**Kick-off: 50 kg spraying and spreading drone**

Our customers are field contractors who fly all day in season and pay for their own repairs. They want a battery multirotor that spreads granules now. Later it must take a liquid tank on the same mounts, feeding spray heads by 8 mm hose. We plan 200 a year.

What they need:
- Payload 50 kg, with room for all of it at 0.8 kg/L.
- 0.12 h (about 7 minutes) per battery at no more than 12 kW mean draw.
- Peak thrust at least twice the loaded weight.
- Under 60 kg ready to fly and empty, so that two people can carry it.
- Packed by hand, without tools, into a trailer bay 1.5 m wide and 1.0 m high. It must refuse to start if it is not fully opened out.
- A 10 m swath from 3 m height, with the flow shut within 1 s at the headland. The pilot sees the remaining load to 1 kg.
- Survives a touchdown at three times its weight, one side first.
- Fertiliser dust, rain and a daily hose-down.
- A broken arm or leg replaced at the field edge with hand tools within an hour.

It must take the fleet's battery: 18 cells, 66.6 V, 30 Ah, 13.5 kg, 265 x 117 x 361 mm high, with a head 296 mm wide over the top 31 mm. The pack has a 16 mm wide, 5.5 mm high guide rib up each side. Its power socket faces down under an 80 mm wide overhang at the top front edge.

Works cost should stay below 9,000 euros without battery. Repair parts must be priced so that customers replace them rather than patch them.

We have our own machining, sheet-metal, welding, printing and electronics assembly. Regular suppliers cover castings, forgings, mouldings, extrusions, composites, rubber, springs and surface treatment.

## Design

**What 50 kg of granules asks for**

I estimate 54.8 kg empty, so 104.8 kg loaded, or 1,028 N. Each of four rotors then lifts 257 N. The other sizing cases are peak thrust, a 3 g landing on one side, and dust in everything below the hopper.

**Four large rotors**

Eight 40-inch rotors sweep 6.5 m². Four 56-inch rotors sweep 6.35 m², with half the arms, hinges, motors and controllers. The cost aim decides for four. The price is that losing one rotor ends the flight. The flight controller must therefore hold it to a mapped field clear of people. The safety border has still to be worked out from height and speed, and the buyer must say whether the remaining risk is acceptable.

Motors stand 1,082 mm from the centre, so neighbours are 1,530 mm apart and the 1,422 mm discs clear each other by 108 mm.

Ideal hover power is 257 N x 8.1 m/s = 2.08 kW per rotor, or about 3.0 kW at the shaft with 70% rotor efficiency. A 138 x 25 mm outrunner, rated 2.7 kW lasting, would run over its rating until the first part of the load is out. An overheated motor would bring the machine down, so I specify a stator 30 mm high: 2.7 x 30 / 25 = 3.24 kW lasting. That just covers 3.2 kW, the hover power at the brief's limit of 60 kg empty. It adds cost and about 0.32 kg at each of the four corners for a minute's use; temperatures are still tested.

The bought blades fold on 14 mm posts. At peak thrust, about 2,800 rpm, a 293 g blade pulls 0.293 x 0.3 x 295² = 7.6 kN. A 7075 bridge ties the two posts together and presses the disc springs that give each blade its friction.

**Arms that thrust keeps shut**

At 60 kg peak thrust, 589 N acts 471 mm outside the fold: 277 N m. With the hinge pin above the tube, a latch 60 mm below it would carry about 4.6 kN. I put the pin 30 mm under the tube's axis and fold the arm downward. Thrust then presses the sleeves' faces together. Even with contact centred on the tube, the 8 mm pin sees 277 / 0.03 = 9.2 kN, or 92 MPa in double shear.

The latch holds only the arm's weight on the ground: about 6.3 kg x 9.81 x 0.47 m over 69 mm, near 0.42 kN. A thumb-lifted hook does that. An inductive sensor sees the latch only with the arm up and the hook down, and an open latch blocks arming. There is no second catch. One knock could then drop an arm with its rotor turning, so the hook must get a sprung safety catch, still worked by hand. How it fits beside the keeper pin, and how the sensor sees it shut, has to be worked out.

The arms are bought 50 x 46 mm carbon tube. Outside the root clamp, 589 N x 0.70 m over 3,480 mm³ gives 119 MPa. Split clamps with cross screws hold the tubes, so a broken one is replaced without glue. Sleeves, roots and motor mounts are milled 6061. At 800 of each a year, milling avoids casting tools and gives true bores.

The arm folds 91.6°, until an acetal clip under the pod snaps on the landing leg. Bead-foam guards take the knocks.

**A square frame from one extrusion**

Four 396 mm lengths of one 30 x 60 mm aluminium section make the frame. Their inner ledges take M4 threads for most of what is bolted on. Milled arm roots enter the ends on tongues, with epoxy and M6 screws. Carbon box was the alternative, but the four beams weigh only 2.0 kg together. It could save about 1 kg of 104.8 kg, and would need inserts at every screw.

**Landing on one side**

Two loops of 40 x 2 mm 6061 tube lean outward, joined low down by a carbon brace. One side first at 3 g puts 1,542 N on each of two legs. With a 150 mm lever to the socket mouth and 2,161 mm³, the tube sees 107 MPa without counting the brace. Each loop comes off with its two sockets, after eight socket screws and one brace bolt; four clamp screws then free the sockets.

**Hopper, battery and balance**

The battery stands ahead of the centre in a recess of the hopper, and the load sits behind it: 13.5 kg at 166 mm against 50 kg at about 40 mm. Full, they nearly cancel. Empty, the rotors trim the difference.

The hopper is rotationally moulded polyethylene with a 4 mm wall. At 200 a year, that tool costs far less than a blow mould. Inside plan 0.12 m² by 0.58 m, less the recess and plus the funnel, gives about 70 L; 50 kg at 0.8 kg/L needs 62.5 L. To keep it low, the front and side funnel faces slope only about 31°, which damp fertiliser may not like. Emptying has to be tried before the mould is ordered, and the faces made steeper if any hangs back.

The hopper hangs by two ears on bearers over four 100 kg load cells. At 3 g, shared evenly, each sees (50 + 6) x 3 / 4 = 42 kg; a one-sided touchdown loads two of them more, up to 84 kg each, which rules out 50 kg cells. The 100 kg cells give half the signal per kilogram, and join the drop test. With the battery out, four screws and one plug free the hopper, and the tank kit uses the same cells.

The pack drops between two acetal guides onto a floating blade connector. A turn button locks it in half a turn.

**Metering and throwing**

A stainless gate turns 90° over two openings. A slide would need dust-free rails, while a disc needs only a central pilot. The servo drives it through 26 and 66 teeth. Full granule head gives about 32 N on the gate. With friction of 0.5 on both faces at 30 mm radius, that is 1 N m, against 2 N m rated at the gate. At 140°/s it shuts in 0.64 s.

The 150 mm disc turns at 1,300 rpm, geared 5 to 1 from a small sealed motor. Its rim runs at 10.2 m/s, and a fall from 3 m lasts 0.78 s: 8 m each way before drag. At 0.2 kg/s throwing takes 0.2 x 0.075² x 136 = 0.15 N m of the 0.85 N m rated; the rest is there for the agitator pin on the same shaft.

Housing, caps and disc are sintered nylon. At 200 sets a year these shapes would not repay moulds.

**Spray heads that fold away**

Four bought rotary atomizers hang under the pods, in the rotor wash. Each swings 90° in a milled fork: down to spray, level under the arm to travel. A lock nut on the pivot sets the friction. The atomizer discs are moulded, since 800 a year carries a simple tool.

**Power, cables and covers**

The pack feeds two copper busbars, 12 x 6.35 mm. A full hover takes about 12.9 kW, or 194 A, split left and right. That is 97 A through 44 mm² at a hole: 2.2 A/mm².

One braided loom runs inside each arm, gripped by a rubber bung at each end with slack at the fold. An arm comes off with two ring terminals, one plug and its clamps; the rear left loom also carries the weighing box's lead, with two more plugs.

Flight controller, hub board and radio lie in the nose. Radars, camera and satellite receiver are bought. The covers are vacuum-formed ASA on foam seals, again to avoid injection tools.

**Order of assembly**

The frame is bonded on a flat jig. Handles, skids, battery guides and load cells follow, then avionics and power deck. Arms come as units with their motors and spray heads; foam guards and blades go on once the arms are in place. The covers follow, then the hopper and battery from above, and last the turn button.

**Check against the brief**

- Payload and volume: to be tested. The hopper holds about 70 L, but the heap under the filler may leave some 5 L empty in the corners, close to the 62.5 L needed.
- Fleet battery: fits by the brief's sizes, but not yet shown. The guides leave 0.3 mm each side of its ribs; the packs' tolerances and their socket's contact pattern must come from the buyer.
- Liquid tank: to be tested. The load cells and 8 mm fittings are there; the tank is still to be designed.
- Flight time: to be tested. 12 kW for 0.12 h takes 1.44 of 2.0 kWh; draw starts near 13 kW and falls as the load leaves.
- Thrust: missed in part. The motors' peak torque, which the speed controllers hold to 35 N m, gives about 240 kg, 2.3 times the weight; that is to be tested. At 45 rpm/V, 2,800 rpm alone takes 62 of the pack's 66.6 V, so the drop in pack and windings has to be worked out, and a faster winding chosen if too little is left. Twice the weight draws about 194 x 2.8 = 540 A, above the pack socket's 300 A rating, so it can last only for moments. A current sensor on the pack's feed must be added, so that the flight controller can cut back to 300 A, which still lifts about 1.34 times the weight, after a time set by tests of the socket. The current splits both ways where the socket meets the busbars, so the sensor's place has to be worked out, and its wiring too.
- Mass: 54.8 kg estimated, to be weighed. With all wiring it may reach 58.3 kg.
- Packed size: met, about 1.2 m wide in a bay of 1.5 m and 0.85 m high in 1.0 m, without tools.
- Start blocked when not opened out: missed in part. The latch sensors cover the four arms, but folded blades and stowed spray heads are not sensed. Before take-off the flight controller must idle the rotors until folded blades have swung open, and stop them if one still shakes the frame; tests must set that limit. Idling is already a start, so the buyer must say whether this will do or the blades need sensors too. Each fork must get a switch for the lowered head that blocks the start; its wiring has to be worked out.
- Swath: to be tested.
- Shut-off: to be tested with a full hopper. The servo's rating gives 0.64 s, but granules can jam at the edges of the openings.
- Load reading to 1 kg: to be tested.
- Hard landing: missed at the arm latches, which a knock can open while they have no safety catch; the rest is to be tested. The leg tube sees 107 MPa and the load cells up to 84 of their 100 kg; sockets, screws, load cells and the arm latches, at about 1.3 kN each, go to a drop test.
- Dust and washing: to be tested. The foam bulkhead under the top cover is squeezed by only about 1 mm at its edge, so it must be cut larger.
- Field repair within an hour: to be tested.
- Works cost and repair prices: not costed.

The model that follows still lacks the latches' safety catch, the current sensor and the forks' switches. All three hold up its release.

Watch also the top cover's wall at the foot of the battery bay, where the sheet draws thin, and the hopper's flat top, which may warp round the filler. The first mouldings must be measured before release, to settle whether the cover needs thicker sheet and the hopper a stiffer top.

design.py (build123d, millimetres) builds the pieces and their assembly, and ends with product, the parts list, where each made piece names the folder of its shop programs. Its other words: bodies: what moves as one, the first standing still; joins: how the copies of a body hold; joints: a tree, each at 0 in the pose drawn; stops: copies that meet at the end of a range; couples: gears, screws, belts and cables; followers: pushed along until they touch; springs: their two ends; order: each copy with the way it comes from, and how far; show: about six seconds of the product at work; limbs: a latch, tab or flap that bends as part of its piece; carries: the load of its use; yearly: how many are made in a year; spec: the ratings, loads, sizes and flows of such a product; drives: what moves each axis; tools: tool points with their payload; balances: it walks, flies, swims or balances; harnesses: wires and cables with their ends, holds and runs, cut to length; tolerances: datums, sizes and fits that matter, by piece. Part 1 of 5:

FILE: design.py
"""Agricultural spray and spreading drone: a 50 kg payload quadcopter with arms that fold down, its granule hopper fitted.

The liquid tank with its pumps and hoses takes the hopper's place, and is not fitted: the atomizers' inlets stand open."""
import functools
import math

from build123d import *


UP, DOWN, EAST, WEST, BACK, FRONT = (0, 0, 1), (0, 0, -1), (1, 0, 0), (-1, 0, 0), (0, 1, 0), (0, -1, 0)
BOTH = (1, -1)
CUT = Mode.SUBTRACT


def sin(angle):
    return math.sin(math.radians(angle))


def cos(angle):
    return math.cos(math.radians(angle))


def tan(angle):
    return math.tan(math.radians(angle))


def at(x, y, z, way=UP):
    """A seat for a screw, pin or hole, its z pointing out of the work."""
    return Location(Plane((x, y, z), z_dir=way))


def radial(r, angle, z):
    return at(r * cos(angle), r * sin(angle), z, (cos(angle), sin(angle), 0))


# ---- Standard parts
PITCH = {3: 0.5, 4: 0.7, 5: 0.8, 6: 1, 8: 1.25}
TAP_DRILL = {3: 2.5, 4: 3.3, 5: 4.2, 6: 5, 8: 6.8}
CLEAR = {3: 3.4, 4: 4.5, 5: 5.5, 6: 6.6, 8: 9}
CAP_HEAD = {3: (5.5, 2.5), 4: (7, 3), 5: (8.5, 4), 6: (10, 5), 8: (13, 6)}  # ISO 4762: head, key
BUTTON_HEAD = {3: (5.7, 1.65, 2), 4: (7.6, 2.2, 2.5), 5: (9.5, 2.75, 3), 6: (10.5, 3.3, 4)}  # ISO 7380: head, height, key
INSERT_D = {3: 4, 4: 5.6}
LEAD_IN = 0.5

# ---- Layout: name, heading of the arm, side of the atomizer knob (1 also turns clockwise), heading of the blades
ARMS = [("front right", -45, -1, -40), ("front left", -135, 1, 58), ("rear left", 135, -1, 45), ("rear right", 45, 1, -44)]
ARM_Z, FOLD_R, MOTOR_R = 677, 611, 1082
TUBE_D, TUBE_WALL, TUBE_PLAY = 50, 2, 0.04

# ---- Split clamps, all alike
LUG_W, LUG_H, LUG_L, LUG_PITCH, SLIT, WEB_R = 20, 12, 26, 13, 3.5, 8.5


def clamp_seats(mouth, inward, outer_d):
    return [at(mouth + inward * (LUG_L + s * LUG_PITCH) / 2, LUG_W / 2, -(outer_d + LUG_H) / 2, BACK) for s in BOTH]


# ---- Frame
FRAME, BEAM_END, BEAM_W, BEAM_H, BEAM_WALL, BEAM_FACE = 258, 198, 30, 60, 2, 3
LEDGE_W, LEDGE_T = 11, 6  # screw ledges inside the box section
LEDGE = FRAME - BEAM_W + LEDGE_W / 2
FRAME_TOP, FRAME_LOW = ARM_Z + BEAM_H / 2, ARM_Z - BEAM_H / 2
TONGUE_L, TONGUE_T, TONGUE_H = 58, 10, 55.6
ROOT_R = (BEAM_END + FRAME - BEAM_FACE) / math.sqrt(2)
ROOT_D, ROOT_L, ROOT_SEAT, WIRE_BORE = 58, 61, -8, 30
SHELF_BACK, SHELF_FRONT, SHELF_HALF, SHELF_Z = -63, -23, 23, -17
BEAM_BOLTS = [(188, 15), (188, -15), (160, 22), (160, -22)]
BEAM_SEATS = [at(s * x, -FRAME, z, FRONT) for s in BOTH for x, z in BEAM_BOLTS]
ROOT_CLAMP = clamp_seats(ROOT_L, -1, ROOT_D)
ROOT_CROSS = at(12, 0, ROOT_D / 2)  # clocks the arm and keeps it in its clamp
HANDLE_X, HANDLE_Z, HANDLE_D, HANDLE_Y, HANDLE_T, HANDLE_FOOT, HANDLE_PAST = 279, 572, 30, (-155, 45), 4.76, 42, 8
HANDLE_HOLES = (20, 34)
HANDLE_BOLTS = [y + inward * hole for y, inward in zip(HANDLE_Y, BOTH) for hole in HANDLE_HOLES]
RAIL_TIES, RAIL_CLIPS, REAR_TIE = (-12, 90), (-95, -12, 125), 125
LOOM_D, STRAP = 13, 1
TWIN_X, TWIN_PITCH, TWIN_T, TWIN_H, TWIN_SEAT = 180, 20, 12, 20, 14  # clamp for the two looms of a side

# ---- Landing gear
LEG_D, LEG_WALL, LEG_R, LEG_SPLAY, LEG_BEND, LEG_ARCH = 40, 2, 294, 20, 100, 25.5
LEG_LEAN = math.degrees(math.atan(tan(LEG_SPLAY) / math.sqrt(2)))
LEG_SPREAD = math.degrees(math.atan(sin(LEG_LEAN)))
SOCKET_D, SOCKET_NECK, SOCKET_SEAT, SOCKET_L, SOCKET_FLANGE = 47, 17, 14, 52, 6
LEG_HALF = LEG_R / math.sqrt(2)
LEG_DROP = (FRAME_LOW - LEG_D / 2) / cos(LEG_LEAN)
LEG_STRAIGHT = (LEG_DROP - LEG_BEND * (1 + sin(LEG_SPREAD))) / cos(LEG_SPREAD)
FOOT_Y = LEG_HALF + LEG_STRAIGHT * sin(LEG_SPREAD) - LEG_BEND * cos(LEG_SPREAD)
LEG_RISE = (FOOT_Y - 2 * LEG_BEND * sin(LEG_ARCH)) / cos(LEG_ARCH)
FOOT_TURN = 90 + LEG_SPREAD + LEG_ARCH
ARCH_DROP = LEG_DROP - 2 * LEG_BEND * (1 - cos(LEG_ARCH)) - LEG_RISE * sin(LEG_ARCH)
BRACE_X, BRACE_Z = LEG_HALF + ARCH_DROP * sin(LEG_LEAN) - LEG_D / 2, FRAME_LOW - ARCH_DROP * cos(LEG_LEAN)
BRACE_D, BRACE_BORE, PLUG_HEAD, PLUG_L = 18, 15, 3, 30
CRUSH_D, CRUSH_L, CRUSH_PROUD = 10, 38.3, 1
SOCKET_BOLTS = [(x, s * y) for x, y in ((20, 29), (-29, 16)) for s in BOTH]
SOCKET_AXIS = Rot(0, 90 - LEG_SPLAY, 0)
SOCKET_BORE, SOCKET_CLAMP = LEG_D + 0.2, [SOCKET_AXIS * seat for seat in clamp_seats(SOCKET_L, -1, SOCKET_D)]

# ---- Fold hinge, from the butting faces
SLEEVE_D, SLEEVE_L, SLEEVE_SEAT, SLEEVE_HEAD, CROSS_X = 57, 82, 16, 12, 55
PIN_Z, PIN_D, KNUCKLE_R, KNUCKLE_ROOM, EAR_Y, KNUCKLE_Y, KNUCKLE_L, NOTCH_Z, NOTCH_R = -30, 8, 9, 9.6, 16, 14.85, 35, -19.5, 2.5
HINGE_BORE, HINGE_BORE_Z = 34, 1.5
BUSH_D, BUSH_L, BUSH_FLANGE_D, BUSH_FLANGE = 11, 12, 15, 1
RIB_W, LATCH_X, LATCH_Z, LATCH_REACH, LATCH_SLOPE, LATCH_LIFT, LATCH_PIN = 10, -66, 34, 54, 5, 12, 5
LATCH_ROOF, LATCH_TOP, LATCH_TAIL, LATCH_NOSE, LATCH_W, LATCH_CHEEKS, HOOK_PLAY = 6, 10, -27, 86, 24, 18.4, 0.05
KEEPER_X, KEEPER_Z = LATCH_X + LATCH_REACH * cos(LATCH_SLOPE), LATCH_Z + LATCH_REACH * sin(LATCH_SLOPE)
KEEPER_D, KEEPER_THROW, KEEPER_END, KEEPER_KEY = 7, 0.5, 10, 3  # eccentric, sets the hook's play by 0.5 either way
LATCH_STOP_Z = LATCH_Z + LATCH_ROOF / cos(LATCH_SLOPE + LATCH_LIFT) - (SLEEVE_L + LATCH_X) * tan(LATCH_SLOPE + LATCH_LIFT)
SPRING_X, SPRING_Z, SPRING_D, SPRING_WIRE, SPRING_L, SPRING_FREE = -77, 28, 7, 0.9, 11.8, 15.2
SENSOR_X, SENSOR_D, SENSOR_L, SENSOR_GAP = 10, 4, 30, 0.5  # sees the latch only with the arm up and the hook right down
SENSOR_TOP = LATCH_Z + LATCH_ROOF / cos(LATCH_SLOPE) + (SENSOR_X - LATCH_X) * tan(LATCH_SLOPE) - SENSOR_GAP
BRANCH_X = 70  # the sensor's lead crosses the fold inside the loom's braid, and leaves it here
CROSS_SEATS = {e: [at(e * CROSS_X, s * SLEEVE_D / 2, 0, (0, s, 0)) for s in BOTH] for e in BOTH}
SLEEVE_CLAMP = {e: clamp_seats(e * SLEEVE_L, -e, SLEEVE_D) for e in BOTH}
SADDLE_R, SADDLE_FLOOR = (462, 713), 2.5

# ---- Motor pod, from the crossing of tube and rotor axes
MOUNT_MOUTH, MOUNT_SEAT, MOUNT_BACK, MOUNT_FRONT, MOUNT_HALF, MOUNT_WALL = -120, -52, -50, 45, 30, 6
MOUNT_LOW, MOUNT_FLOOR, MOUNT_PAD, MOUNT_TOP, MOUNT_EAR = -38, 7, 33, 48, (27, 46, 8)
MOUNT_CLAMP = clamp_seats(MOUNT_MOUTH, 1, ROOT_D)
MOUNT_CROSS = [at(-75, s * ROOT_D / 2, 0, (0, s, 0)) for s in BOTH]
BUNG_L = 12  # one in each end of the arm grips the loom, whose slack for the fold lies between them
MOTOR_BOLTS = [(a * 18, b * 39) for a in BOTH for b in BOTH]
ESC_BACK, ESC_FRONT, ESC_HALF, ESC_TOP, ESC_FINS, ESC_TONGUE = -122, -77, 60, 56, 69, (-18, 20, 46)
ESC_BOLTS = [(-99, s * 19.5) for s in BOTH]
BASE_D, BASE_TOP, STATOR_SEAT, STATOR_Z, STATOR_D, STATOR_H, SLOTS, POLES = 120, 56, 52, 63, 138, 30, 36, 42
VENT_R, VENT_D = 43, 20
BEARING = (20, 27, 42, 12)  # 6004: bore, inner ring, outside, width
BEARING_Z, BEARING_SEAT = (MOUNT_TOP, 79), 41.98  # N7
BELL_D, RING_Z, RING_TOP, RING_BORE, BELL_TOP, BELL_WEB, BELL_VENTS, BELL_VENT, VENT_DEPTH = 148, 57, 96, 144, 110, 4, 18, (68.5, 17, 5), 9
SHAFT_FLANGE_D, SHAFT_FLANGE, SPIGOT_D, RETAINER_T = 46, 8, 16, 7
HUB_BOLTS = [(a * 12, b * 12) for a in BOTH for b in BOTH]
HUB_T, HUB_PAD, PIVOT_R, POST_D, EYE_D, EYE_T, SHIM_T, BRIDGE_T = 8, 10, 45, 14, 38, 14, 1, 7
BLADE_Z = HUB_PAD + SHIM_T + EYE_T / 2
CONE_D, CONE_BORE, CONE_T, CONE_H, CONE_SEAT = 31.5, 16.3, 0.8, 1.3, 1  # disc spring as fitted: 600 N, 1.3 N m of friction on the blade
CONE_Z = HUB_PAD + 3 * SHIM_T + EYE_T
BRIDGE_Z, PIVOT_TOP, POST_ROOT = CONE_Z + CONE_H - CONE_SEAT, CONE_Z + CONE_H + 2, 0.76
# 56 x 20 inch propeller: distance from the pivot, chord, blade angle, thickness
BLADE = [(12, 26, 0, 10), (40, 36, 5, 9), (80, 72, 17, 7), (130, 102, 22, 6), (210, 106, 17.5, 5.5), (320, 92, 12.5, 5),
         (450, 73, 9.5, 4.2), (560, 56, 7.5, 3.4), (630, 41, 7, 2.8), (666, 20, 6.5, 2.2)]
BLADE_LEAD, BLADE_CAMBER, BLADE_LAND, BLADE_SWING = 0.42, 0.04, 1, (-120, 144)
GUARD_PLAN = [(88, 28), (34, 81), (-40, 81), (-76, 45)]
GUARD_LOW, GUARD_BELT, GUARD_TOP, GUARD_TAIL = -40, (-11, 31), 54, (61, 28, 10, -34)
GUARD_SCREW, GUARD_SEAT, LIMITER_D, GUARD_DIMPLES = (-32, 26), 39, 6, [(66, 59, 18), (66, 59, 2)]
GUARD_SEATS = [at(GUARD_SCREW[0], s * GUARD_SEAT, GUARD_SCREW[1], (0, s, 0)) for s in BOTH]
LIGHT_X, LIGHT_Z, LIGHT_D, LEAD_X = 68, -12, 24, 57
CLIP_X, CLIP_Z, CLIP_T, CLIP_STEM, CLIP_WALL, CLIP_MOUTH, CLIP_FOOT = 23, -155, 14, 13, 4.5, 34, 3.2
CLIP_BACK, CLIP_FRONT, CLIP_SKIN, CLIP_DRAFT = CLIP_X - CLIP_T / 2, MOUNT_FRONT - 1, 3, 1
CLIP_SEAT = Location((CLIP_BACK, 0, MOUNT_LOW), (0, -CLIP_DRAFT, 0)) * Pos(-CLIP_BACK, 0, -MOUNT_LOW)
CLIP_BOLTS, CLIP_SPREAD = [(38, s * 8) for s in BOTH], 5.5
CLIP_ARM = (MOTOR_R - FOLD_R + CLIP_X, CLIP_Z - PIN_Z)
LEG_OFF_PIN = (FOLD_R - LEG_R) * cos(LEG_SPLAY) + (ARM_Z + PIN_Z - FRAME_LOW) * sin(LEG_SPLAY)
FOLD = 90 - LEG_SPLAY + math.degrees(math.asin(LEG_OFF_PIN / math.hypot(*CLIP_ARM)) + math.atan2(CLIP_ARM[1], CLIP_ARM[0]))

# ---- Atomizer
STOW_X, STOW_Z, STOW_PIN, STALK_Z, STALK_D, STALK_TAIL, STALK_END, STALK_FLATS, STALK_FLAT_L = -22, -76, 6, -83.5, 28, -10, -86, 22, 52
FORK_IN, FORK_OUT, FORK_BASE, STOP_D = 12, 18, 8, 5
FORK_BOLTS = [(x, s * 6.5) for x in (-32, -6) for s in BOTH]
STALK_UNDER = STOW_Z - STALK_Z + (STALK_D + STOP_D) / 2
STOW_STOPS = [(STOW_X - 14, STALK_Z + (STALK_D + STOP_D) / 2), (STOW_X + STALK_UNDER, STOW_Z - STALK_UNDER)]
KNOB_D, KNOB_H, KNOB_SHANK, KNOB_THREAD, TOMMY_D = 22, 10, 45, 12, 3
HEAD_SPIGOT, HEAD_SPIGOT_L, HEAD_SCREW, HEAD_L, SPINDLE_D, SPINDLE_FLAT = 20, 14, 7, 139, 6, 2.4
SPRAY_DISC_D, SPRAY_DISC_Z, SPRAY_DISC_T, SPRAY_RIBS = 72, 144, 2.5, 24
VALVE_OFF, VALVE_Z, VALVE_L, FITTING_L, HOSE_D = 36, 22, 62, 20, 8

# ---- Hopper
HOPPER_Y, OUTLET_Y, SPREADER_Z, HOPPER_WALL, HOPPER_R, RIM_R = 52, 89, 6, 4, 11, 8
HOPPER_PLAN = [(209, -122), (211, 92), (100, 205)]
SHOULDER = (242, -70, 150, 784)  # reach, front, back and top of the two bearing ears, which cross the mould's parting
FUNNEL_TOP, FUNNEL_STEP, FUNNEL_LOW, SHOULDER_Z, HOPPER_TOP = 222, 192, 130, 739, 803
NECK_D, NECK_Z, NECK_R, OUTLET_D = 104, 107, 6, 86
FILLER_D, FILLER_PITCH, FILLER_TOP, FILLER_BORE, FILLER_FLANGE = 172, 4, 824, 150, (212, 3)
FILLER_RIVETS = [(100 * cos(a), 100 * sin(a)) for a in range(5, 360, 60)]
RECESS_HALF, RECESS_Y, RECESS_Z = 143, -96, 424
BOSS_Y, BOSS_HALF, BOSS_R, BOSS_BOLTS = -116, 50, 6, [(s * 39, 204) for s in BOTH]
LID_D, LID_Z, LID_TOP, LID_WALL, LID_SEAL = 192, 809, 843, 3, (3, 2.4)  # gasket: free and squeezed
CELL_X, CELL_Y, CELL_H, CELL_BASE, CELL_PITCH, NUT_FLANGE = 222, (-84, 166), 18, 6, 44, 1  # evenly about the load's centre
BEARER_W, BEARER_T, BEARER_PAST, BEARER_BOLTS = 16, SHOULDER_Z - FRAME_TOP - CELL_H, 9, (-48, 128)
BEARER_Y = sum(CELL_Y) / 2
BRACKET_T, CONTROL_HALF, CONTROL_Z, CONTROL_DEPTH = 3, 27, (160, 184, 200), 26
CONTROL_BOLTS = [(s * 20, 170) for s in BOTH]
CONTROL_OUT_X, CONTROL_OUT_Z = 7, 174  # the two sockets at the back
BRACKET_Y = BOSS_Y - NUT_FLANGE - BRACKET_T

# ---- Spreader, on its own axis
COLLAR_D, COLLAR_TOP, SKIRT_D, RIM_D, RIM_Z, RIM_T, GUARD_RING_T = 114, 119, 134, 154, 39, 3.4, 4.76
SIEVE_Z, SIEVE_T, PORT_R, PORT_ANGLE, GATE_PILOT, GATE_T = 92, 4, (16, 43), 80, 22, 1.9
COLLAR_BORE, GATE_ROOM, THROAT_T, WIPER_D, WIPER, NECK_SEAL = 106.4, 103.6, 3, 94, (2, 1.5), (4, 2.6)  # felt and foam: free and squeezed
THROAT_Z = SIEVE_Z + GATE_T + WIPER[1]
GATE_MODULE, GATE_TEETH, SERVO_TEETH, SERVO_ANGLE, SERVO_TAB, SERVO_TOP = 1.5, 66, 26, 42, 76, 86
SERVO_R = GATE_MODULE * (GATE_TEETH + SERVO_TEETH) / 2
SERVO_BOLTS, CAP_TOP = [(4, -14), (4, 34)], 100
CAP_BOLTS = [(8, -26), (4, 44)]
SERVO_LEAD_Y, SERVO_LEAD_Z, LEAD_SLOT = 22, RIM_Z + 14, 6
DRIVE_MODULE, WHEEL_TEETH, PINION_TEETH, GEAR_Z, GEAR_W, BACKLASH = 0.6, 90, 18, 37, 6, 0.1
DRIVE_Y = DRIVE_MODULE * (WHEEL_TEETH + PINION_TEETH) / 2
PLATE_Z, PLATE_T, TOWER_D, TOWER_TOP, DRIVE_D, DRIVE_L, CASE_R = 45, 5, 24, 82, 35, 34, (30.5, 20)
SMALL_BEARING, SMALL_SEAT = (8, 10.6, 16, 5), 15.99  # 688 in M7
PLATE_BOLTS = [(0, -35.5), (21, 46), (-21, 46)]
DRIVE_BOLTS = [(s * 12.5, DRIVE_Y) for s in BOTH]
DISC_D, DISC_Z, DISC_T, DISC_HUB, VANES, DISC_FLAT = 150, 14, 3, 30, 6, 2.5
SHAFT_TOP, STIR_Z, STIR_D, STIR_L, SEAL, CASE_SEAL = 132, 126, 4, 40, (10, 17, 4), (8, 14, 4)
NECK_SEATS = [radial(62, a, 112) for a in (90, 210, 330)]
RIM_BOLTS = [(72 * cos(a), 72 * sin(a)) for a in (-25, 105, 205, 270)]
SIDE_LUGS, SIDE_LUG_R, SIDE_LUG_Z = (-25, 205), 69, (68, 78)

# ---- Battery and power
PACK_HALF, PACK_Y, PACK_Z, PACK_HEAD, PACK_RIB = 132.5, (-225, -108), (430, 791), 760, (-192, 16, 5.5)
PACK_NOSE, PACK_GROOVES, PACK_GROOVE_PITCH, PACK_BAND = (40, -256, 755), 12, 21, 10
PACK_LUG, PACK_RIB_LOW = (484, 494), 590  # closer together than the guide is long
GUIDE_X, GUIDE_W, GUIDE_BACK, GUIDE_EAR = 144, 22, -168, 6
GUIDE_RAMP, GUIDE_FUNNEL, GUIDE_MOUTH = (8, 14), (12, 30), (7, 12)  # run and rise of the lead-ins: across, along, and from below
TRAY_T, TRAY_HALF, TRAY_Z, TRAY_FRONT, TRAY_BEND, TRAY_GAP, TRAY_CORNER = 1.9, 110, 566, -340, 2.5, 2.5, 30
CARRIER_Z, CARRIER_T, CARRIER_HALF, CARRIER_FRONT = FRAME_TOP + TRAY_T, 10, 110, -310
CARRIER_BOLTS = [(s * 60, -LEDGE) for s in BOTH]
BUS_Y, BUS_W, BUS_T, BUS_END, BUS_FORK, BUS_TAP, BUS_FIX = (-251, -293), 12, 6.35, 98, 7, 48, 74
BUS_Z = CARRIER_Z + CARRIER_T
BUS_TOP = BUS_Z + BUS_T
BUS_STUDS = [(a * BUS_END, b * BUS_FORK) for a in BOTH for b in BOTH]
FUSE_PITCH, FUSE_D, FUSE_L, FUSE_TAG = 38, 8.4, 26, 0.8  # BS 88-4 LCT
FUSE_TURN = math.degrees(math.asin((BUS_Y[1] - BUS_Y[0]) / 2 / FUSE_PITCH))
FUSE_ENDS = [(BUS_TAP + k * FUSE_PITCH * cos(FUSE_TURN), BUS_Y[0] + k * FUSE_PITCH * sin(FUSE_TURN)) for k in (0, 1)]
PLUG_BOLTS, PLUG_EAR = [(s * 17, -266) for s in BOTH], 4
PLUG_Y, PLUG_HALF, PLUG_W, PLUG_PINS, PLUG_PIN_D, PLUG_SEAL = -244, 35, 16, (31, -31), 5, (5, 3.5)  # gasket: free and squeezed
PLUG_TOP = PACK_NOSE[2] - PLUG_SEAL[1]
POST_Y, POST_OD, POST_SPIGOT, TURN_FLOOR, TURN_W, TURN_H, TURN_TAIL = -274, 16, 8, 8, 40, 17, 13
DETENT_Z, DETENT_BALL, DETENT_SEAT, DETENT_LIFT, PLUNGER_D, TURN_STOP_R, TURN_STOP_D = 5, 2.5, 2, 0.5, 4, 6, 2
POST_TOP = PACK_Z[1] + 0.4

# ---- Covers and avionics
DRAFT, COVER_DRAFT, COVER_R = 1.5, 3, 7
COVER_WALL, COVER_PLAN, COVER_BROW, COVER_SLOPE = 2.5, [(79, -367), (96, -361), (242, -208), (242, -128)], 768, 9
COVER_INSIDE = COVER_WALL + 0.1  # the free face of the formed sheet, with its tolerance
BAY_HALF, BAY_Y, SKIRT_Z, NOTCH_HALF, NOTCH_Y, EAVES = 156, -228, 723.5, 43, -257, 26
SKIRT_CUT, PLUG_WINDOW = (166, -234, -222), (PLUG_HALF + 0.7, PLUG_W / 2 + 0.7)
BAY_SEAL, NOSE_SEAL, COVER_SEAL = 6, (5, 3.5), (2.4, 1.4)  # foam: free and squeezed
PAD_X, PAD_Y, PAD_TOP, AERIAL = (140, 216), (-194, -144), 806, (203, -165, 20, 15)
DIPOLE_X, DIPOLE = 45, (12, 44, 1)
PUCK_Y, PUCK_Z, PUCK_D, PUCK_H, PUCK_PORT = -322, 776, 78, 13, 26
PUCK_BOLTS = [(s * 20, PUCK_Y) for s in BOTH]
NOSE_HALF, NOSE_CHIN, NOSE_TUCK, NOSE_FLARE, NOSE_WING = 131, 588, 17, 680, 158
NOSE_LOW, NOSE_TOP, NOSE_BACK = TRAY_Z - COVER_WALL - 0.2, FRAME_TOP - COVER_SEAL[1], -FRAME - NOSE_SEAL[1]
NOSE_OPENING = [(87, -335, 3.2), (103, -319, 3.2), (103, -288, 3.2), (97, -282), (97, -FRAME + 8)]
NOSE_EAR_X, NOSE_EAR_Z, NOSE_EAR_T, NOSE_EAR_H = 138, 675, 12, 12
NOSE_EARS = [at(s * NOSE_EAR_X, -FRAME - NOSE_EAR_T, NOSE_EAR_Z - ARM_Z, FRONT) for s in BOTH]
ENTRY_Z, ENTRY, DROP_D, BACK_T, BACK_BEND = 604, 12, 6.2, 1.52, 2
NOSE_BOLTS = [(s * 103, -276) for s in BOTH]
BROW_X, BROW_UP, GLUE_GAP, BROW_TAB = 70, 7, 0.1, (12, 13, 21)  # width, and reach above and below the seam
BROW = Location(Plane((0, COVER_PLAN[0][1], FRAME_TOP), x_dir=EAST, z_dir=(0, -cos(COVER_DRAFT), sin(COVER_DRAFT))))
BROW_SEATS = [BROW * Pos(s * BROW_X, BROW_UP) for s in BOTH]
COVER_FEET = [(s * LEDGE, -121) for s in BOTH]
BOARD_W, BOARD_H, BOARD_T, BOARD_Z, STANDOFF_L = 200, 80, 1.6, 656, 8
BOARD_HOLES = [(x, s * 35) for x in (-95, 0, 95) for s in BOTH]
HUB_PLUGS = {"J1": (40, 26), "J2": (76, 22), "J3": (-76, 22), "J4": (-76, 2), "J5": (76, 2), "J6": (82, -20), "J7": (-34, -28), "J8": (-14, -28), "J9": (-62, -28),
             "J10": (16, -28), "J11": (38, -28), "J12": (58, -28), "J13": (14, 31), "J14": (-82, -28)}
FLOOR_Z, PAD_T = TRAY_Z + TRAY_T, 3
AUTOPILOT, RADIO, PAD_SIZE = (-6, -296, 84, 44, 24), (-78, -302, 44, 34, 18), (40, 30)  # x, y, length, width, height
RADAR_BOLTS = [(s * 22, -330) for s in BOTH]
ALTIMETER_BOLTS = [(-80, -326), (-42, -326)]
GIMBAL_X, GIMBAL_Y, DAMPER_H, YAW_Z, CAMERA_Z, CAMERA = 70, -306, 20, 522, 450, 45
DAMPERS = [(GIMBAL_X + a * 20, GIMBAL_Y + b * 13) for a in BOTH for b in BOTH]
GIMBAL_TOP, GIMBAL_PLATE = TRAY_Z - DAMPER_H, 3
SCALE_BOLTS = (-38, 38)
DROP_TIE_X = 165

# ---- Places
ARM = [Location((0, 0, ARM_Z), (0, 0, heading)) for name, heading, side, blades in ARMS]
SIDE = [side for name, heading, side, blades in ARMS]
ROOT = [a * Pos(ROOT_R, 0, 0) for a in ARM]
SOCKET = [a * Pos(LEG_R, 0, -BEAM_H / 2) for a in ARM]
HINGE = [a * Pos(FOLD_R, 0, 0) for a in ARM]
POD = [a * Pos(MOTOR_R, 0, 0) for a in ARM]
ROTOR = [p * Rot(0, 0, blades - heading) for p, (name, heading, side, blades) in zip(POD, ARMS)]
HUB = [r * Pos(0, 0, BELL_TOP) for r in ROTOR]
STALK = [p * Location(Plane((STALK_TAIL, 0, STALK_Z), x_dir=UP, z_dir=WEST)) for p in POD]
HEAD = [p * Location((0, 0, STALK_TAIL - STALK_END), (0, 0, -45 * s)) for p, s in zip(STALK, SIDE)]
KNOB = [p * at(STOW_X, 0, STOW_Z, (0, s, 0)) for p, s in zip(POD, SIDE)]
BEAM = [Location((0, 0, ARM_Z), (0, 0, turn)) for turn in (0, 90, 180, 270)]
LEG = [Location(Plane((s * LEG_HALF, 0, FRAME_LOW), x_dir=(0, s, 0), z_dir=(s * cos(LEG_LEAN), 0, sin(LEG_LEAN)))) for s in BOTH]
HANDLE = {hand: [Location((s * LEDGE, HANDLE_Y[s * hand < 0], FRAME_LOW), (0, 0, 90 - 90 * s)) for s in BOTH] for hand in BOTH}
CELL = [Location((s * CELL_X, y, FRAME_TOP), (0, 0, 90 - 90 * s)) for s in BOTH for y in CELL_Y]
FILLER, SPREADER = Pos(0, HOPPER_Y, 0), Pos(0, OUTLET_Y, SPREADER_Z)
GIMBAL, BUTTON = Pos(GIMBAL_X, GIMBAL_Y, 0), Pos(0, POST_Y, POST_TOP)


# ======== Features that many pieces share

def outline(plane, points):
    """A closed sketch through (u, v) corners; a third number rounds that corner."""
    with BuildSketch(plane) as sketch:
        Polygon(*[p[:2] for p in points], align=None)
        for u, v, radius in (p for p in points if len(p) == 3):
            fillet(sketch.vertices().sort_by_distance((u, v, 0))[0], radius)
    return sketch.sketch


def oblong(u0, u1, v0, v1, *radius):
    return [(u0, v0, *radius), (u1, v0, *radius), (u1, v1, *radius), (u0, v1, *radius)]


def mirrored(half):
    return [*half, *[(-p[0], *p[1:]) for p in reversed(half)]]


def along_x(points, x0, x1, mode=Mode.ADD):
    extrude(outline(Plane.YZ.offset(x0), points), x1 - x0, dir=EAST, mode=mode)


def along_y(points, y0, y1, mode=Mode.ADD):
    extrude(outline(Plane.XZ.offset(-y0), points), y1 - y0, dir=BACK, mode=mode)


def along_z(points, z0, z1, mode=Mode.ADD):
    extrude(outline(Plane.XY.offset(z0), points), z1 - z0, dir=UP, mode=mode)


def slab(x0, x1, y0, y1, z0, z1, mode=Mode.ADD):
    with Locations(((x0 + x1) / 2, (y0 + y1) / 2, (z0 + z1) / 2)):
        Box(abs(x1 - x0), abs(y1 - y0), abs(z1 - z0), mode=mode)


def barrel(d, z0, z1, places=((0, 0),), mode=Mode.ADD):
    with Locations(*places), Locations((0, 0, (z0 + z1) / 2)):
        Cylinder(d / 2, abs(z1 - z0), mode=mode)


def drilled(seats, d, depth):
    barrel(d, 0, -depth, seats, CUT)


def tapped(seats, d, depth):
    """Blind threads, with the tap drill three pitches deeper."""
    drilled(seats, d, depth)
    drilled(seats, TAP_DRILL[d], depth + 3 * PITCH[d])


def case_screws(seats, d, depth=1.2):
    """The sunk screw heads of a bought unit."""
    barrel(d + 1, -depth, 2, seats, CUT)
    barrel(d, -depth, -0.2, seats)
    drilled(seats, 0.45 * d, depth - 0.2)


def seam(d, z, places=((0, 0),)):
    """The joint line round a turned case."""
    barrel(d + 1, z - 0.4, z + 0.4, places, CUT)
    barrel(d - 1, z - 0.4, z + 0.4, places)


def on(points, z, way=UP):
    return [at(x, y, z, way) for x, y in points]


def turned(profile, mode=Mode.ADD):
    revolve(outline(Plane.XZ, profile), Axis.Z, mode=mode)


def spun(profile):
    with BuildPart() as part:
        turned(profile)
    return part.part


def collar(plane, d, lug_w=LUG_W, lug_h=LUG_H, rib=None):
    """End view of a tube clamp: the barrel, its lug below and a rib (width, height) above."""
    with BuildSketch(plane) as sketch:
        Circle(d / 2)
        Rectangle(lug_w, d / 2 + lug_h, align=(Align.CENTER, Align.MAX))
        if rib:
            Rectangle(*rib, align=(Align.CENTER, Align.MIN))
        fillet([v for v in sketch.vertices() if abs(math.hypot(v.X, v.Y) - d / 2) < 0.01 and abs(v.Y) > 1], WEB_R)
    return sketch.sketch


def clamp_room(mouth, seat, outer_d, bore, slit_l, lug_end):
    """What a clamp along x loses: bore with lead-in, slit, flats for the screw heads, and the lug past its screws."""
    way, under = math.copysign(1, seat - mouth), -outer_d / 2
    with BuildPart() as room:
        revolve(outline(Plane.XY, [(mouth, 0), (mouth, bore / 2 + LEAD_IN), (mouth + way * LEAD_IN, bore / 2), (seat, bore / 2), (seat, 0)]), Axis.X)
        with BuildSketch(Plane((mouth, 0, 0))):
            SlotOverall(2 * slit_l, SLIT)
        extrude(amount=under - LUG_H)
        for s in BOTH:
            slab(mouth, lug_end, s * LUG_W / 2, s * LUG_W, under, under - LUG_H)
        slab(mouth + way * LUG_L, lug_end, -LUG_W, LUG_W, under, under - LUG_H)
        barrel(CLEAR[5], 0, -LUG_W / 2, clamp_seats(mouth, way, outer_d))
        barrel(5, 0, -LUG_W, clamp_seats(mouth, way, outer_d))
    return room.part


def flanks(plan, z=0, run=0, rise=1):
    """The planes through a plan's edges at height z, which lean in by run over rise (negative: downward)."""
    planes = []
    for k, (a, b) in enumerate(zip(plan, plan[1:] + plan[:1])):
        out = Vector(b[1] - a[1], a[0] - b[0]).normalized()
        lean = run[k] if isinstance(run, list) else run
        planes.append(Plane((*a, z), z_dir=out + Vector(0, 0, lean / rise)))
    return planes


def level(z, way):
    return Plane((0, 0, z), z_dir=way)


def faceted(planes, inset=0, radius=0):
    """The solid behind all planes, smaller by inset, its edges rounded."""
    with BuildPart() as body:
        Box(2000, 2000, 2000)
        for plane in planes:
            split(bisect_by=plane.offset(-max(radius, inset) if radius else -inset), keep=Keep.BOTTOM)
        if radius:
            offset(amount=radius - inset, kind=Kind.ARC)
    return body.part


def gear(z, module, teeth):
    """A 20 degree involute spur gear, with a tooth on +x."""
    pitch_r = module * teeth / 2
    base, tip, root = pitch_r * cos(20), pitch_r + module, pitch_r - 1.25 * module

    def spot(r, k, side):
        roll = math.acos(min(base / r, 1))
        half = (math.pi * module / 2 - BACKLASH) / (2 * pitch_r) + tan(20) - math.radians(20) - math.tan(roll) + roll
        turn = 2 * math.pi * k / teeth + side * half
        return r * math.cos(turn), r * math.sin(turn)

    start = max(base, root)
    with BuildSketch(Plane.XY.offset(z)) as sketch:
        with BuildLine():
            for k in range(teeth):
                for side in BOTH:
                    ThreePointArc(*[spot(r, k, side) for r in (start, pitch_r, tip)])
                    if root < start:
                        Line(spot(root, k, side), spot(start, k, side))
                Line(spot(tip, k, -1), spot(tip, k, 1))
                Line(spot(root, k, 1), spot(root, k + 1, -1))
        make_face()
    return sketch.sketch


def ports(z, heading):
    """The two metering openings."""
    with BuildSketch(Plane.XY.offset(z)) as sketch:
        for middle in (heading, heading + 180):
            Polygon((0, 0), *[(2 * PORT_R[1] * cos(middle - s * PORT_ANGLE / 2), 2 * PORT_R[1] * sin(middle - s * PORT_ANGLE / 2)) for s in BOTH], align=None)
        Circle(PORT_R[1], mode=Mode.INTERSECT)
        Circle(PORT_R[0], mode=CUT)
    return sketch.sketch


# ======== Standard parts

@functools.cache
def cap_screw(d, length):
    head, key = CAP_HEAD[d]
    with BuildPart() as screw:
        turned([(0, -length), (d / 2, -length), (d / 2, 0), (head / 2, 0), (head / 2, d), (0, d)])
        with BuildSketch(Plane.XY.offset(d)):
            RegularPolygon(key / 2, 6, major_radius=False)
        extrude(amount=-d / 2, mode=CUT)
    return screw.part


@functools.cache
def button_screw(d, length):
    head, high, key = BUTTON_HEAD[d]
    with BuildPart() as screw:
        turned([(0, -length), (d / 2, -length), (d / 2, 0), (head / 2, 0), (head / 2, 0.2 * high), (0.38 * head, 0.7 * high), (0.22 * head, high), (0, high)])
        with BuildSketch(Plane.XY.offset(high)):
            RegularPolygon(key / 2, 6, major_radius=False)
        extrude(amount=-0.6 * high, mode=CUT)
    return screw.part


@functools.cache
def ring(bore, outside, length):
    """Washers, dowels, inserts, bearing rings, seals and plain tube."""
    with BuildPart() as part:
        barrel(outside, 0, length)
        if bore:
            barrel(bore, 0, length, mode=CUT)
    return part.part


def insert(d, length):
    with BuildPart() as part:
        turned(oblong(d / 2, INSERT_D[d] / 2, -length, 0))
    return part.part


def hex_nut(d, flats, height):
    with BuildPart() as nut:
        with BuildSketch():
            RegularPolygon(flats / 2, 6, major_radius=False)
            Circle(d / 2, mode=CUT)
        extrude(amount=height)
    return nut.part


def make_lock_nut():
    with BuildPart() as nut:  # ISO 7040 M6
        with BuildSketch():
            RegularPolygon(5, 6, major_radius=False)
        extrude(amount=5.2)
        barrel(9, 5.2, 7)
        barrel(6, 0, 7, mode=CUT)
    return nut.part


def make_pin_clip():
    with BuildPart() as clip:  # DIN 6799 6
        add(ring(6, 12, 0.7))
        slab(0, 6, -2.6, 2.6, 0, 0.7, CUT)
    return clip.part


def make_rivet_nut():
    grip = -HOPPER_WALL
    with BuildPart() as nut:  # M5, closed end, as set
        turned([(2.5, NUT_FLANGE), (5, NUT_FLANGE), (5, 0), (3.5, 0), (3.5, grip), (4.6, grip - 0.8), (3.5, grip - 2), (3.5, -14), (0, -14), (0, -13), (2.5, -13)])
    return nut.part


def blind_rivet(stack):
    grip = -stack - 0.1
    with BuildPart() as rivet:  # 4 mm, closed end, as set
        turned([(0, 1.3), (2, 1.3), (4, 0.3), (4, 0), (2, 0), (2, grip), (2.7, grip - 0.3), (2.7, grip - 1.2), (2, grip - 2), (0, grip - 2)])
    return rivet.part


@functools.cache
def make_cap_nut():
    with BuildPart() as nut:  # DIN 1587 M4
        with BuildSketch():
            RegularPolygon(3.5, 6, major_radius=False)
        extrude(amount=3.2)
        turned([(0, 3.2), (3.25, 3.2), (3.25, 8, 3.2), (0, 8)])
        barrel(4, 0, 5.5, mode=CUT)
    return nut.part


def make_clinch_nut():
    with BuildPart() as nut:  # M4
        turned([(2, -0.9), (2.7, -0.9), (2.7, 0), (3.95, 0), (3.95, 2), (2, 2)])
    return nut.part


LOOM_AT = (LEDGE_W / 2 + LOOM_D / 2 + STRAP + 0.2, 0, LOOM_D / 2)


def make_loom_clip():
    with BuildPart() as clip:
        along_z(oblong(-5, LOOM_AT[0], -6, 6), -STRAP, 0)
        barrel(LOOM_D + 2 * STRAP, -6, 6, [at(*LOOM_AT, BACK)])
        barrel(LOOM_D, -6, 6, [at(*LOOM_AT, BACK)], CUT)
        barrel(CLEAR[4], -STRAP, 0, mode=CUT)
    return clip.part


def make_twin_clamp():
    with BuildPart() as clamp:  # its two halves are drawn as one
        slab(-TWIN_PITCH, TWIN_PITCH, -TWIN_T / 2, TWIN_T / 2, 0, TWIN_H)
        drilled([at(s * TWIN_PITCH / 2, TWIN_T / 2, TWIN_H / 2, BACK) for s in BOTH], LOOM_D, TWIN_T)
        barrel(CLEAR[4], 0, TWIN_H, mode=CUT)
        barrel(7.4, TWIN_SEAT, TWIN_H, mode=CUT)
    return clamp.part


def make_tie_saddle(hole):
    with BuildPart() as saddle:
        along_y(mirrored([(15, 0), (15, 2.5), (11, 8)]), -7, 7)
        barrel(9, SADDLE_FLOOR, 8, mode=CUT)
        barrel(hole, 0, 8, mode=CUT)
        for s in BOTH:
            slab(s * 5.5, s * 10.5, -7, 7, 3.5, 6, CUT)
    return saddle.part


# ======== Frame

def corner(u, v, *radius):
    """A point of the frame's plan in an arm root's own axes."""
    return ((u + v) / math.sqrt(2) - ROOT_R, (v - u) / math.sqrt(2), *radius)


def make_arm_root():
    face, tip, inside = FRAME - BEAM_FACE, BEAM_END - TONGUE_L, FRAME - BEAM_W
    half = [corner(BEAM_END, face), corner(tip, face, 2), corner(tip, face - TONGUE_T, 2), corner(BEAM_END, face - TONGUE_T, 6.5),
            corner(BEAM_END, inside - 4, 6.5), (SHELF_BACK, SHELF_HALF, 6)]
    with BuildPart() as root:
        along_z(half + [(p[0], -p[1], *p[2:]) for p in reversed(half)], -BEAM_H / 2, BEAM_H / 2)
        slab(SHELF_BACK - 1, SHELF_FRONT, -SHELF_HALF - 1, SHELF_HALF + 1, SHELF_Z, BEAM_H, CUT)
        for s in BOTH:
            step = [(x, s * y) for x, y in (corner(u, v) for u, v in oblong(tip - 1, BEAM_END, inside, FRAME))]
            along_z(step, TONGUE_H / 2, BEAM_H, CUT)
            along_z(step, -BEAM_H, -TONGUE_H / 2, CUT)
            drilled([at(corner(u, face)[0], s * corner(u, face)[1], z, (1, s, 0)) for u, z in BEAM_BOLTS], 6, TONGUE_T)
        extrude(collar(Plane.YZ, ROOT_D), ROOT_L)
        add(clamp_room(ROOT_L, ROOT_SEAT, ROOT_D, TUBE_D, 38, 0), mode=CUT)
        drilled([at(0, 0, 0, EAST)], WIRE_BORE, -SHELF_FRONT + 1)
        drilled([ROOT_CROSS], 4, 5)
        bolts = on([(LEG_R - ROOT_R + x, y) for x, y in SOCKET_BOLTS], -BEAM_H / 2, DOWN)
        tapped(bolts[:2], 5, 12)
        drilled(bolts[2:], 5, BEAM_H / 2 + SHELF_Z)
    return root.part


BEAM_OUTLINE = oblong(-FRAME, BEAM_W - FRAME, -BEAM_H / 2, BEAM_H / 2)
BEAM_VOID_TOP = [(BEAM_W - FRAME - BEAM_WALL, BEAM_H / 2 - LEDGE_T), (BEAM_W - FRAME - LEDGE_W, BEAM_H / 2 - LEDGE_T),
                 (BEAM_W - FRAME - LEDGE_W, BEAM_H / 2 - BEAM_WALL), (BEAM_FACE - FRAME, BEAM_H / 2 - BEAM_WALL)]
BEAM_VOID = BEAM_VOID_TOP + [(y, -z) for y, z in reversed(BEAM_VOID_TOP)]


def beam(above, below):
    """A side of the frame, drawn as the front one, with M4 threads in its upper and lower ledge."""
    with BuildPart() as part:
        along_x(BEAM_OUTLINE, -BEAM_END, BEAM_END)
        along_x(BEAM_VOID, -BEAM_END, BEAM_END, CUT)
        drilled(BEAM_SEATS, CLEAR[6], BEAM_FACE)
        drilled([at(x, -LEDGE, BEAM_H / 2) for x in above] + [at(x, -LEDGE, -BEAM_H / 2, DOWN) for x in below], 4, LEDGE_T)
    return part.part


def make_front_beam():
    both = [x for x, y in CARRIER_BOLTS] + [GUIDE_X, -GUIDE_X]
    with BuildPart() as part:
        add(beam(both + [TWIN_X, -TWIN_X], both + [DROP_TIE_X]))
        drilled(NOSE_EARS, 3, NOSE_EAR_T + BEAM_FACE)
    return part.part


def make_rear_beam():
    return beam([*SCALE_BOLTS, REAR_TIE, -REAR_TIE], [])


def rail(side):
    above = [y + s * CELL_PITCH / 2 for y in CELL_Y for s in BOTH] + [COVER_FEET[0][1], *RAIL_TIES]
    return beam([side * y for y in above], [side * y for y in (*HANDLE_BOLTS, *RAIL_CLIPS)])


def make_right_rail():
    return rail(1)


def make_left_rail():
    return rail(-1)


HANDLE_EYE = (HANDLE_X - LEDGE, HANDLE_Z - FRAME_LOW)
HANDLE_EDGES, HANDLE_RIM, HANDLE_TANGENTS = (-7, FRAME - LEDGE), 20, (206, 36)


@functools.cache
def make_right_handle_plate():
    x, z = HANDLE_EYE
    inner, outer = HANDLE_EDGES
    with BuildPart() as plate:
        along_x([(0, 0, 2 * HANDLE_T + 1), (HANDLE_FOOT, 0), (HANDLE_FOOT, -HANDLE_T), (HANDLE_T, -HANDLE_T, HANDLE_T + 1), (HANDLE_T, -12), (0, -12)], inner, outer)
        along_y([(inner, -12), *[(x + HANDLE_RIM * cos(a), z + HANDLE_RIM * sin(a)) for a in HANDLE_TANGENTS], (outer, -12)], 0, HANDLE_T)
        barrel(2 * HANDLE_RIM, 0, HANDLE_T, [at(x, 0, z, BACK)])
        drilled([at(x, 0, z, FRONT)], HANDLE_D + 0.3, HANDLE_T)
        drilled([at(0, y, 0) for y in HANDLE_HOLES], CLEAR[4], HANDLE_T)
    return plate.part


def make_left_handle_plate():
    with BuildPart() as plate:
        add(make_right_handle_plate())
        mirror(about=Plane.XZ, mode=Mode.REPLACE)
    return plate.part


HANDLE_L = HANDLE_Y[1] - HANDLE_Y[0] + 2 * HANDLE_PAST


def make_handle_bar():
    return ring(HANDLE_D - 2 * LEG_WALL, HANDLE_D, HANDLE_L)


def make_handle_plug():
    r = HANDLE_D / 2 - LEG_WALL + 0.1
    with BuildPart() as plug:
        turned([(0, 3), (HANDLE_D / 2, 3, 2), (HANDLE_D / 2, 0), (r, 0), (r, -10), (r - 1, -12), (r - 2, -12), (r - 2, 0), (0, 0)])
    return plug.part


# ======== Landing gear

def make_leg_socket():
    neck = Plane(SOCKET_AXIS * Plane.YZ.offset(SOCKET_NECK).location)
    middle, half, front = SOCKET_NECK * sin(LEG_SPLAY), SOCKET_D / 2 + 0.5, 29
    with BuildPart() as socket:
        extrude(collar(Plane((middle, 0, 0), x_dir=FRONT), 2 * half, LUG_W + 1, LUG_H - 2), -SOCKET_L)
        slab(middle, front, -half, half, -SOCKET_L, 0)
        split(bisect_by=neck, keep=Keep.BOTTOM)
        along_z([(front, -38, 6), (front, 38, 6), (-36, 21, 6), (-36, -21, 6)], -SOCKET_FLANGE, 0)
        extrude(collar(neck, SOCKET_D), SOCKET_L - SOCKET_NECK)
        with Locations(SOCKET_AXIS):
            add(clamp_room(SOCKET_L, SOCKET_SEAT, SOCKET_D, SOCKET_BORE, SOCKET_L - SOCKET_NECK, SOCKET_NECK), mode=CUT)
        drilled(on(SOCKET_BOLTS, 0), CLEAR[5], SOCKET_FLANGE)
    return socket.part


def make_landing_skid():
    """Drawn flat, hanging in -y from the line between its two sockets."""
    down = Vector(-sin(LEG_SPREAD), -cos(LEG_SPREAD))
    top = Vector(-LEG_HALF, 0)
    with BuildPart() as loop:
        with BuildLine() as path:
            run = Line(top + down * SOCKET_SEAT, top + down * LEG_STRAIGHT)
            for turn, length in ((FOOT_TURN, LEG_RISE), (-2 * LEG_ARCH, LEG_RISE), (FOOT_TURN, LEG_STRAIGHT - SOCKET_SEAT)):
                bend = JernArc(run @ 1, run % 1, LEG_BEND, turn)
                run = Line(bend @ 1, bend @ 1 + (bend % 1) * length)
        with BuildSketch(Plane(top + down * SOCKET_SEAT, z_dir=down, x_dir=(down.Y, -down.X, 0.4))):
            Circle(LEG_D / 2)
            Circle(LEG_D / 2 - LEG_WALL, mode=CUT)
        sweep(path=path.wire())
        bolt = [LEG[0].inverse() * at(BRACE_X + LEG_D + 2, 0, BRACE_Z, EAST)]
        drilled(bolt, CLEAR[6], SOCKET_D)
        drilled(bolt, CRUSH_D, LEG_D / 2)
    return loop.part


PLUG_PROFILE = [(0, 0), (BRACE_D / 2, 0), (BRACE_D / 2, -PLUG_HEAD), (BRACE_BORE / 2 - 0.05, -PLUG_HEAD),
                (BRACE_BORE / 2 - 0.05, LEAD_IN - PLUG_L), (BRACE_BORE / 2 - 0.05 - LEAD_IN, -PLUG_L), (0, -PLUG_L)]
CRUSH_PROFILE = oblong(CLEAR[6] / 2, (CRUSH_D - 0.1) / 2, -CRUSH_L, 0)


def make_crush_sleeve():
    with BuildPart() as sleeve:  # carries the brace bolt's load across the skid tube
        turned(CRUSH_PROFILE)
    return sleeve.part


def make_brace_plug():
    with BuildPart() as plug:
        turned(PLUG_PROFILE)
        tapped([at(0, 0, 0)], 6, 13)
    return plug.part


# ======== Arm and fold hinge

def arm_tube(start, end, pins, saddle):
    with BuildPart() as tube:
        barrel(TUBE_D - TUBE_PLAY, 0, end - start, [at(0, 0, 0, EAST)])
        barrel(TUBE_D - 2 * TUBE_WALL, 0, end - start, [at(0, 0, 0, EAST)], CUT)
        drilled([at(r - start, TUBE_D / 2, 0, BACK) for r in pins], 3.1, TUBE_D)
        drilled([at(saddle - start, TUBE_D / 2, 0, BACK)], 4, 2 * TUBE_WALL)
    return tube.part


INNER_START, OUTER_START = ROOT_R + ROOT_SEAT, FOLD_R + SLEEVE_SEAT


def make_inner_tube():
    with BuildPart() as tube:
        add(arm_tube(INNER_START, FOLD_R - SLEEVE_SEAT, [FOLD_R - CROSS_X], SADDLE_R[0]))
        drilled([Pos(-ROOT_SEAT, 0, 0) * ROOT_CROSS], 4.1, ROOT_D)
    return tube.part


def make_outer_tube():
    return arm_tube(OUTER_START, MOTOR_R + MOUNT_SEAT, [FOLD_R + CROSS_X, MOTOR_R + MOUNT_CROSS[0].position.X], SADDLE_R[1])


HINGE_PIN = at(0, SLEEVE_D / 2, PIN_Z, BACK)

def make_inner_sleeve():
    r, low, lug_top = SLEEVE_D / 2, PIN_Z - KNUCKLE_R, LATCH_Z + LATCH_PIN
    with BuildPart() as sleeve:
        extrude(collar(Plane.YZ, SLEEVE_D, rib=(RIB_W, 45)), -SLEEVE_L)
        slab(-SLEEVE_L, 0, -r, r, r, 2 * r, CUT)
        add(clamp_room(-SLEEVE_L, -SLEEVE_SEAT, SLEEVE_D, TUBE_D, 42, 0), mode=CUT)
        # latch lug, its rear step the latch's stop
        along_y([(-SLEEVE_L, r), (LATCH_X + LATCH_PIN, r), (LATCH_X + LATCH_PIN, lug_top, 3.4), (LATCH_X - LATCH_PIN, lug_top, 2),
                 (LATCH_X - LATCH_PIN, LATCH_STOP_Z), (-SLEEVE_L, LATCH_STOP_Z)], -RIB_W / 2, RIB_W / 2)
        # hinge fork
        slab(-SLEEVE_HEAD, 0, -r, r, low, 0)
        barrel(2 * KNUCKLE_R, 0, -SLEEVE_D, [HINGE_PIN])
        along_x(oblong(-EAR_Y, EAR_Y, 2 * low, NOTCH_Z, NOTCH_R), -KNUCKLE_ROOM, KNUCKLE_ROOM, CUT)
        drilled([HINGE_PIN], PIN_D, SLEEVE_D)
        drilled([at(0, 0, HINGE_BORE_Z, EAST)], HINGE_BORE, SLEEVE_SEAT)
        chamfer([e for e in sleeve.edges().filter_by(GeomType.CIRCLE) if abs(e.radius - HINGE_BORE / 2) < 0.01 and e.arc_center.X > -1], 1.5)
        drilled([at(LATCH_X, RIB_W / 2, LATCH_Z, BACK)], LATCH_PIN - 0.01, RIB_W)
        barrel(SPRING_D + 0.6, SPRING_Z, LATCH_STOP_Z, [(SPRING_X, 0)], CUT)
        drilled(CROSS_SEATS[-1], 3, 5)
    return sleeve.part


def make_outer_sleeve():
    r, low, top = SLEEVE_D / 2, PIN_Z - KNUCKLE_R, KEEPER_Z + LATCH_ROOF
    with BuildPart() as sleeve:
        extrude(collar(Plane.YZ, SLEEVE_D, rib=(RIB_W, 45)), SLEEVE_L)
        slab(0, SLEEVE_L, -r, r, r, 2 * r, CUT)
        slab(0, KNUCKLE_L, -r, r, low, 2 * low, CUT)
        # knuckle, with room beside it for the fork
        extrude(collar(Plane.YZ, SLEEVE_D, 2 * KNUCKLE_Y, -low - r), KNUCKLE_L)
        barrel(2 * KNUCKLE_R, -KNUCKLE_Y, KNUCKLE_Y, [at(0, 0, PIN_Z, BACK)])
        for s in BOTH:
            along_x(oblong(s * KNUCKLE_Y, s * SLEEVE_D, 2 * low, NOTCH_Z, NOTCH_R), 0, KNUCKLE_ROOM, CUT)
        add(clamp_room(SLEEVE_L, SLEEVE_SEAT, SLEEVE_D, TUBE_D, 42, KNUCKLE_L), mode=CUT)
        # keeper horn, reaching over the joint; the shut latch rests on it
        along_y([(0, r), (20, r), (20, top, 6), (KEEPER_X - LATCH_ROOF, top, LATCH_ROOF), (KEEPER_X - LATCH_ROOF, r + 3, 4.5), (0, r + 3)], -RIB_W / 2, RIB_W / 2)
        drilled([at(KEEPER_X, RIB_W / 2, KEEPER_Z - KEEPER_THROW, BACK)], KEEPER_D, RIB_W)
        barrel(SENSOR_D + 0.1, 0, top, [(SENSOR_X, 0)], CUT)
        drilled([HINGE_PIN], BUSH_D, SLEEVE_D)
        drilled([at(0, 0, HINGE_BORE_Z, WEST)], HINGE_BORE, SLEEVE_SEAT)
        chamfer([e for e in sleeve.edges().filter_by(GeomType.CIRCLE) if abs(e.radius - HINGE_BORE / 2) < 0.01 and e.arc_center.X < 1], 1.5)
        drilled(CROSS_SEATS[1], 3, 5)
    return sleeve.part


PIN_R, PIN_GROOVE = (PIN_D - 0.03) / 2, (SLEEVE_D + 0.3, 0.75, 6)  # groove for DIN 6799 6: start, width, diameter
PIN_PROFILE = [(0, 2), (5.5, 2), (6, 1.5), (6, 0), (PIN_R, 0), (PIN_R, -SLEEVE_D - 2.5), (PIN_R - LEAD_IN, -SLEEVE_D - 3), (0, -SLEEVE_D - 3)]


def make_hinge_pin():
    start, width, d = PIN_GROOVE
    with BuildPart() as pin:
        turned(PIN_PROFILE)
        turned(oblong(d / 2, PIN_D, -start - width, -start), CUT)
    return pin.part


BUSH_R = (BUSH_D + 0.04) / 2
BUSH_PROFILE = [(PIN_D / 2 + 0.01, BUSH_FLANGE), (BUSH_FLANGE_D / 2, BUSH_FLANGE), (BUSH_FLANGE_D / 2, 0), (BUSH_R, 0),
                (BUSH_R, LEAD_IN - BUSH_L), (BUSH_R - LEAD_IN, -BUSH_L), (PIN_D / 2 + 0.01, -BUSH_L)]


def make_hinge_bush():
    with BuildPart() as bush:
        turned(BUSH_PROFILE)
    return bush.part


KEEPER_PROFILE = oblong(0, (KEEPER_D - 0.08) / 2, -KEEPER_END, KEEPER_END + KEEPER_KEY)


def make_keeper_pin():
    """Turned by its flats until the hook just drops, then held by retaining compound."""
    top = KEEPER_END + KEEPER_KEY
    with BuildPart() as pin:
        barrel(2 * KEEPER_PROFILE[1][0], -RIB_W / 2, RIB_W / 2)
        barrel(LATCH_PIN, -KEEPER_END, top, [(KEEPER_THROW, 0)])
        for s in BOTH:
            slab(-KEEPER_D, KEEPER_D, s * 2, s * KEEPER_D, KEEPER_END, top, CUT)
    return pin.part


def make_arm_latch():
    """Its hook drops behind the keeper pin; the ramp lets the rising arm lift it."""
    hook, throat = LATCH_REACH + LATCH_PIN / 2 + HOOK_PLAY, LATCH_PIN / 2 + 1.2
    with BuildPart() as latch:
        along_y([(-5, LATCH_ROOF), (-5, -5, 4.5), (4, -5, 4), (10, -1, 5), (44, -1, 5), (50, throat, 2.5), (hook, throat, 2.5),
                 (hook, -6), (hook + 6, -6), (hook + 19, 3), (hook + 19, LATCH_ROOF)], -LATCH_CHEEKS / 2, LATCH_CHEEKS / 2)
        slab(LATCH_TAIL, LATCH_NOSE, -RIB_W / 2 - 0.3, RIB_W / 2 + 0.3, -10, LATCH_ROOF, CUT)
        along_z(oblong(LATCH_TAIL, LATCH_NOSE, -LATCH_W / 2, LATCH_W / 2, 4), LATCH_ROOF, LATCH_TOP)
        drilled([at(0, LATCH_W / 2, 0, BACK)], LATCH_PIN + 0.1, LATCH_W)
        drilled([at(SPRING_X - LATCH_X + 0.5, 0, LATCH_ROOF, DOWN)], SPRING_D + 2, 1)
    return latch.part


def make_latch_spring():
    return ring(SPRING_D - 2 * SPRING_WIRE, SPRING_D, SPRING_L)


# ======== Motor pod

def make_motor_mount():
    ear_x, ear_y, ear_t = MOUNT_EAR
    inside = MOUNT_HALF - MOUNT_WALL
    with BuildPart() as mount:
        along_y([(MOUNT_BACK, MOUNT_LOW), (MOUNT_FRONT, MOUNT_LOW), (MOUNT_FRONT, -25), (ear_x, 30, 12), (ear_x, MOUNT_TOP), (-ear_x, MOUNT_TOP),
                 (-ear_x, MOUNT_PAD), (MOUNT_BACK, MOUNT_PAD)], -MOUNT_HALF, MOUNT_HALF)
        along_z(oblong(-ear_x, ear_x, -ear_y, ear_y, 7), MOUNT_TOP - ear_t, MOUNT_TOP)
        along_z(oblong(MOUNT_BACK + MOUNT_WALL, 2 * MOUNT_FRONT, -inside, inside, 10), MOUNT_LOW + MOUNT_FLOOR, MOUNT_TOP, CUT)
        along_y([(-30, -20, 10), (30, -20, 10), (16, 19, 10), (-30, 19, 10)], -MOUNT_HALF, MOUNT_HALF, CUT)
        extrude(collar(Plane.YZ.offset(MOUNT_MOUTH), ROOT_D, rib=(2 * inside, MOUNT_PAD)), MOUNT_BACK - MOUNT_MOUTH)
        add(clamp_room(MOUNT_MOUTH, MOUNT_SEAT, ROOT_D, TUBE_D, 55, MOUNT_BACK), mode=CUT)
        drilled([at(MOUNT_SEAT, 0, 0, WEST)], 40, 16)
        drilled(MOUNT_CROSS, 3, 5)
        drilled(on(MOTOR_BOLTS, MOUNT_TOP), CLEAR[5], ear_t)
        tapped(on(ESC_BOLTS, MOUNT_PAD), 4, 8.5)
        drilled(on(FORK_BOLTS + CLIP_BOLTS, MOUNT_LOW, DOWN), 4, MOUNT_FLOOR)
        drilled([at(GUARD_SCREW[0], s * MOUNT_HALF, GUARD_SCREW[1], (0, s, 0)) for s in BOTH], 4, MOUNT_WALL + 1)
    return mount.part
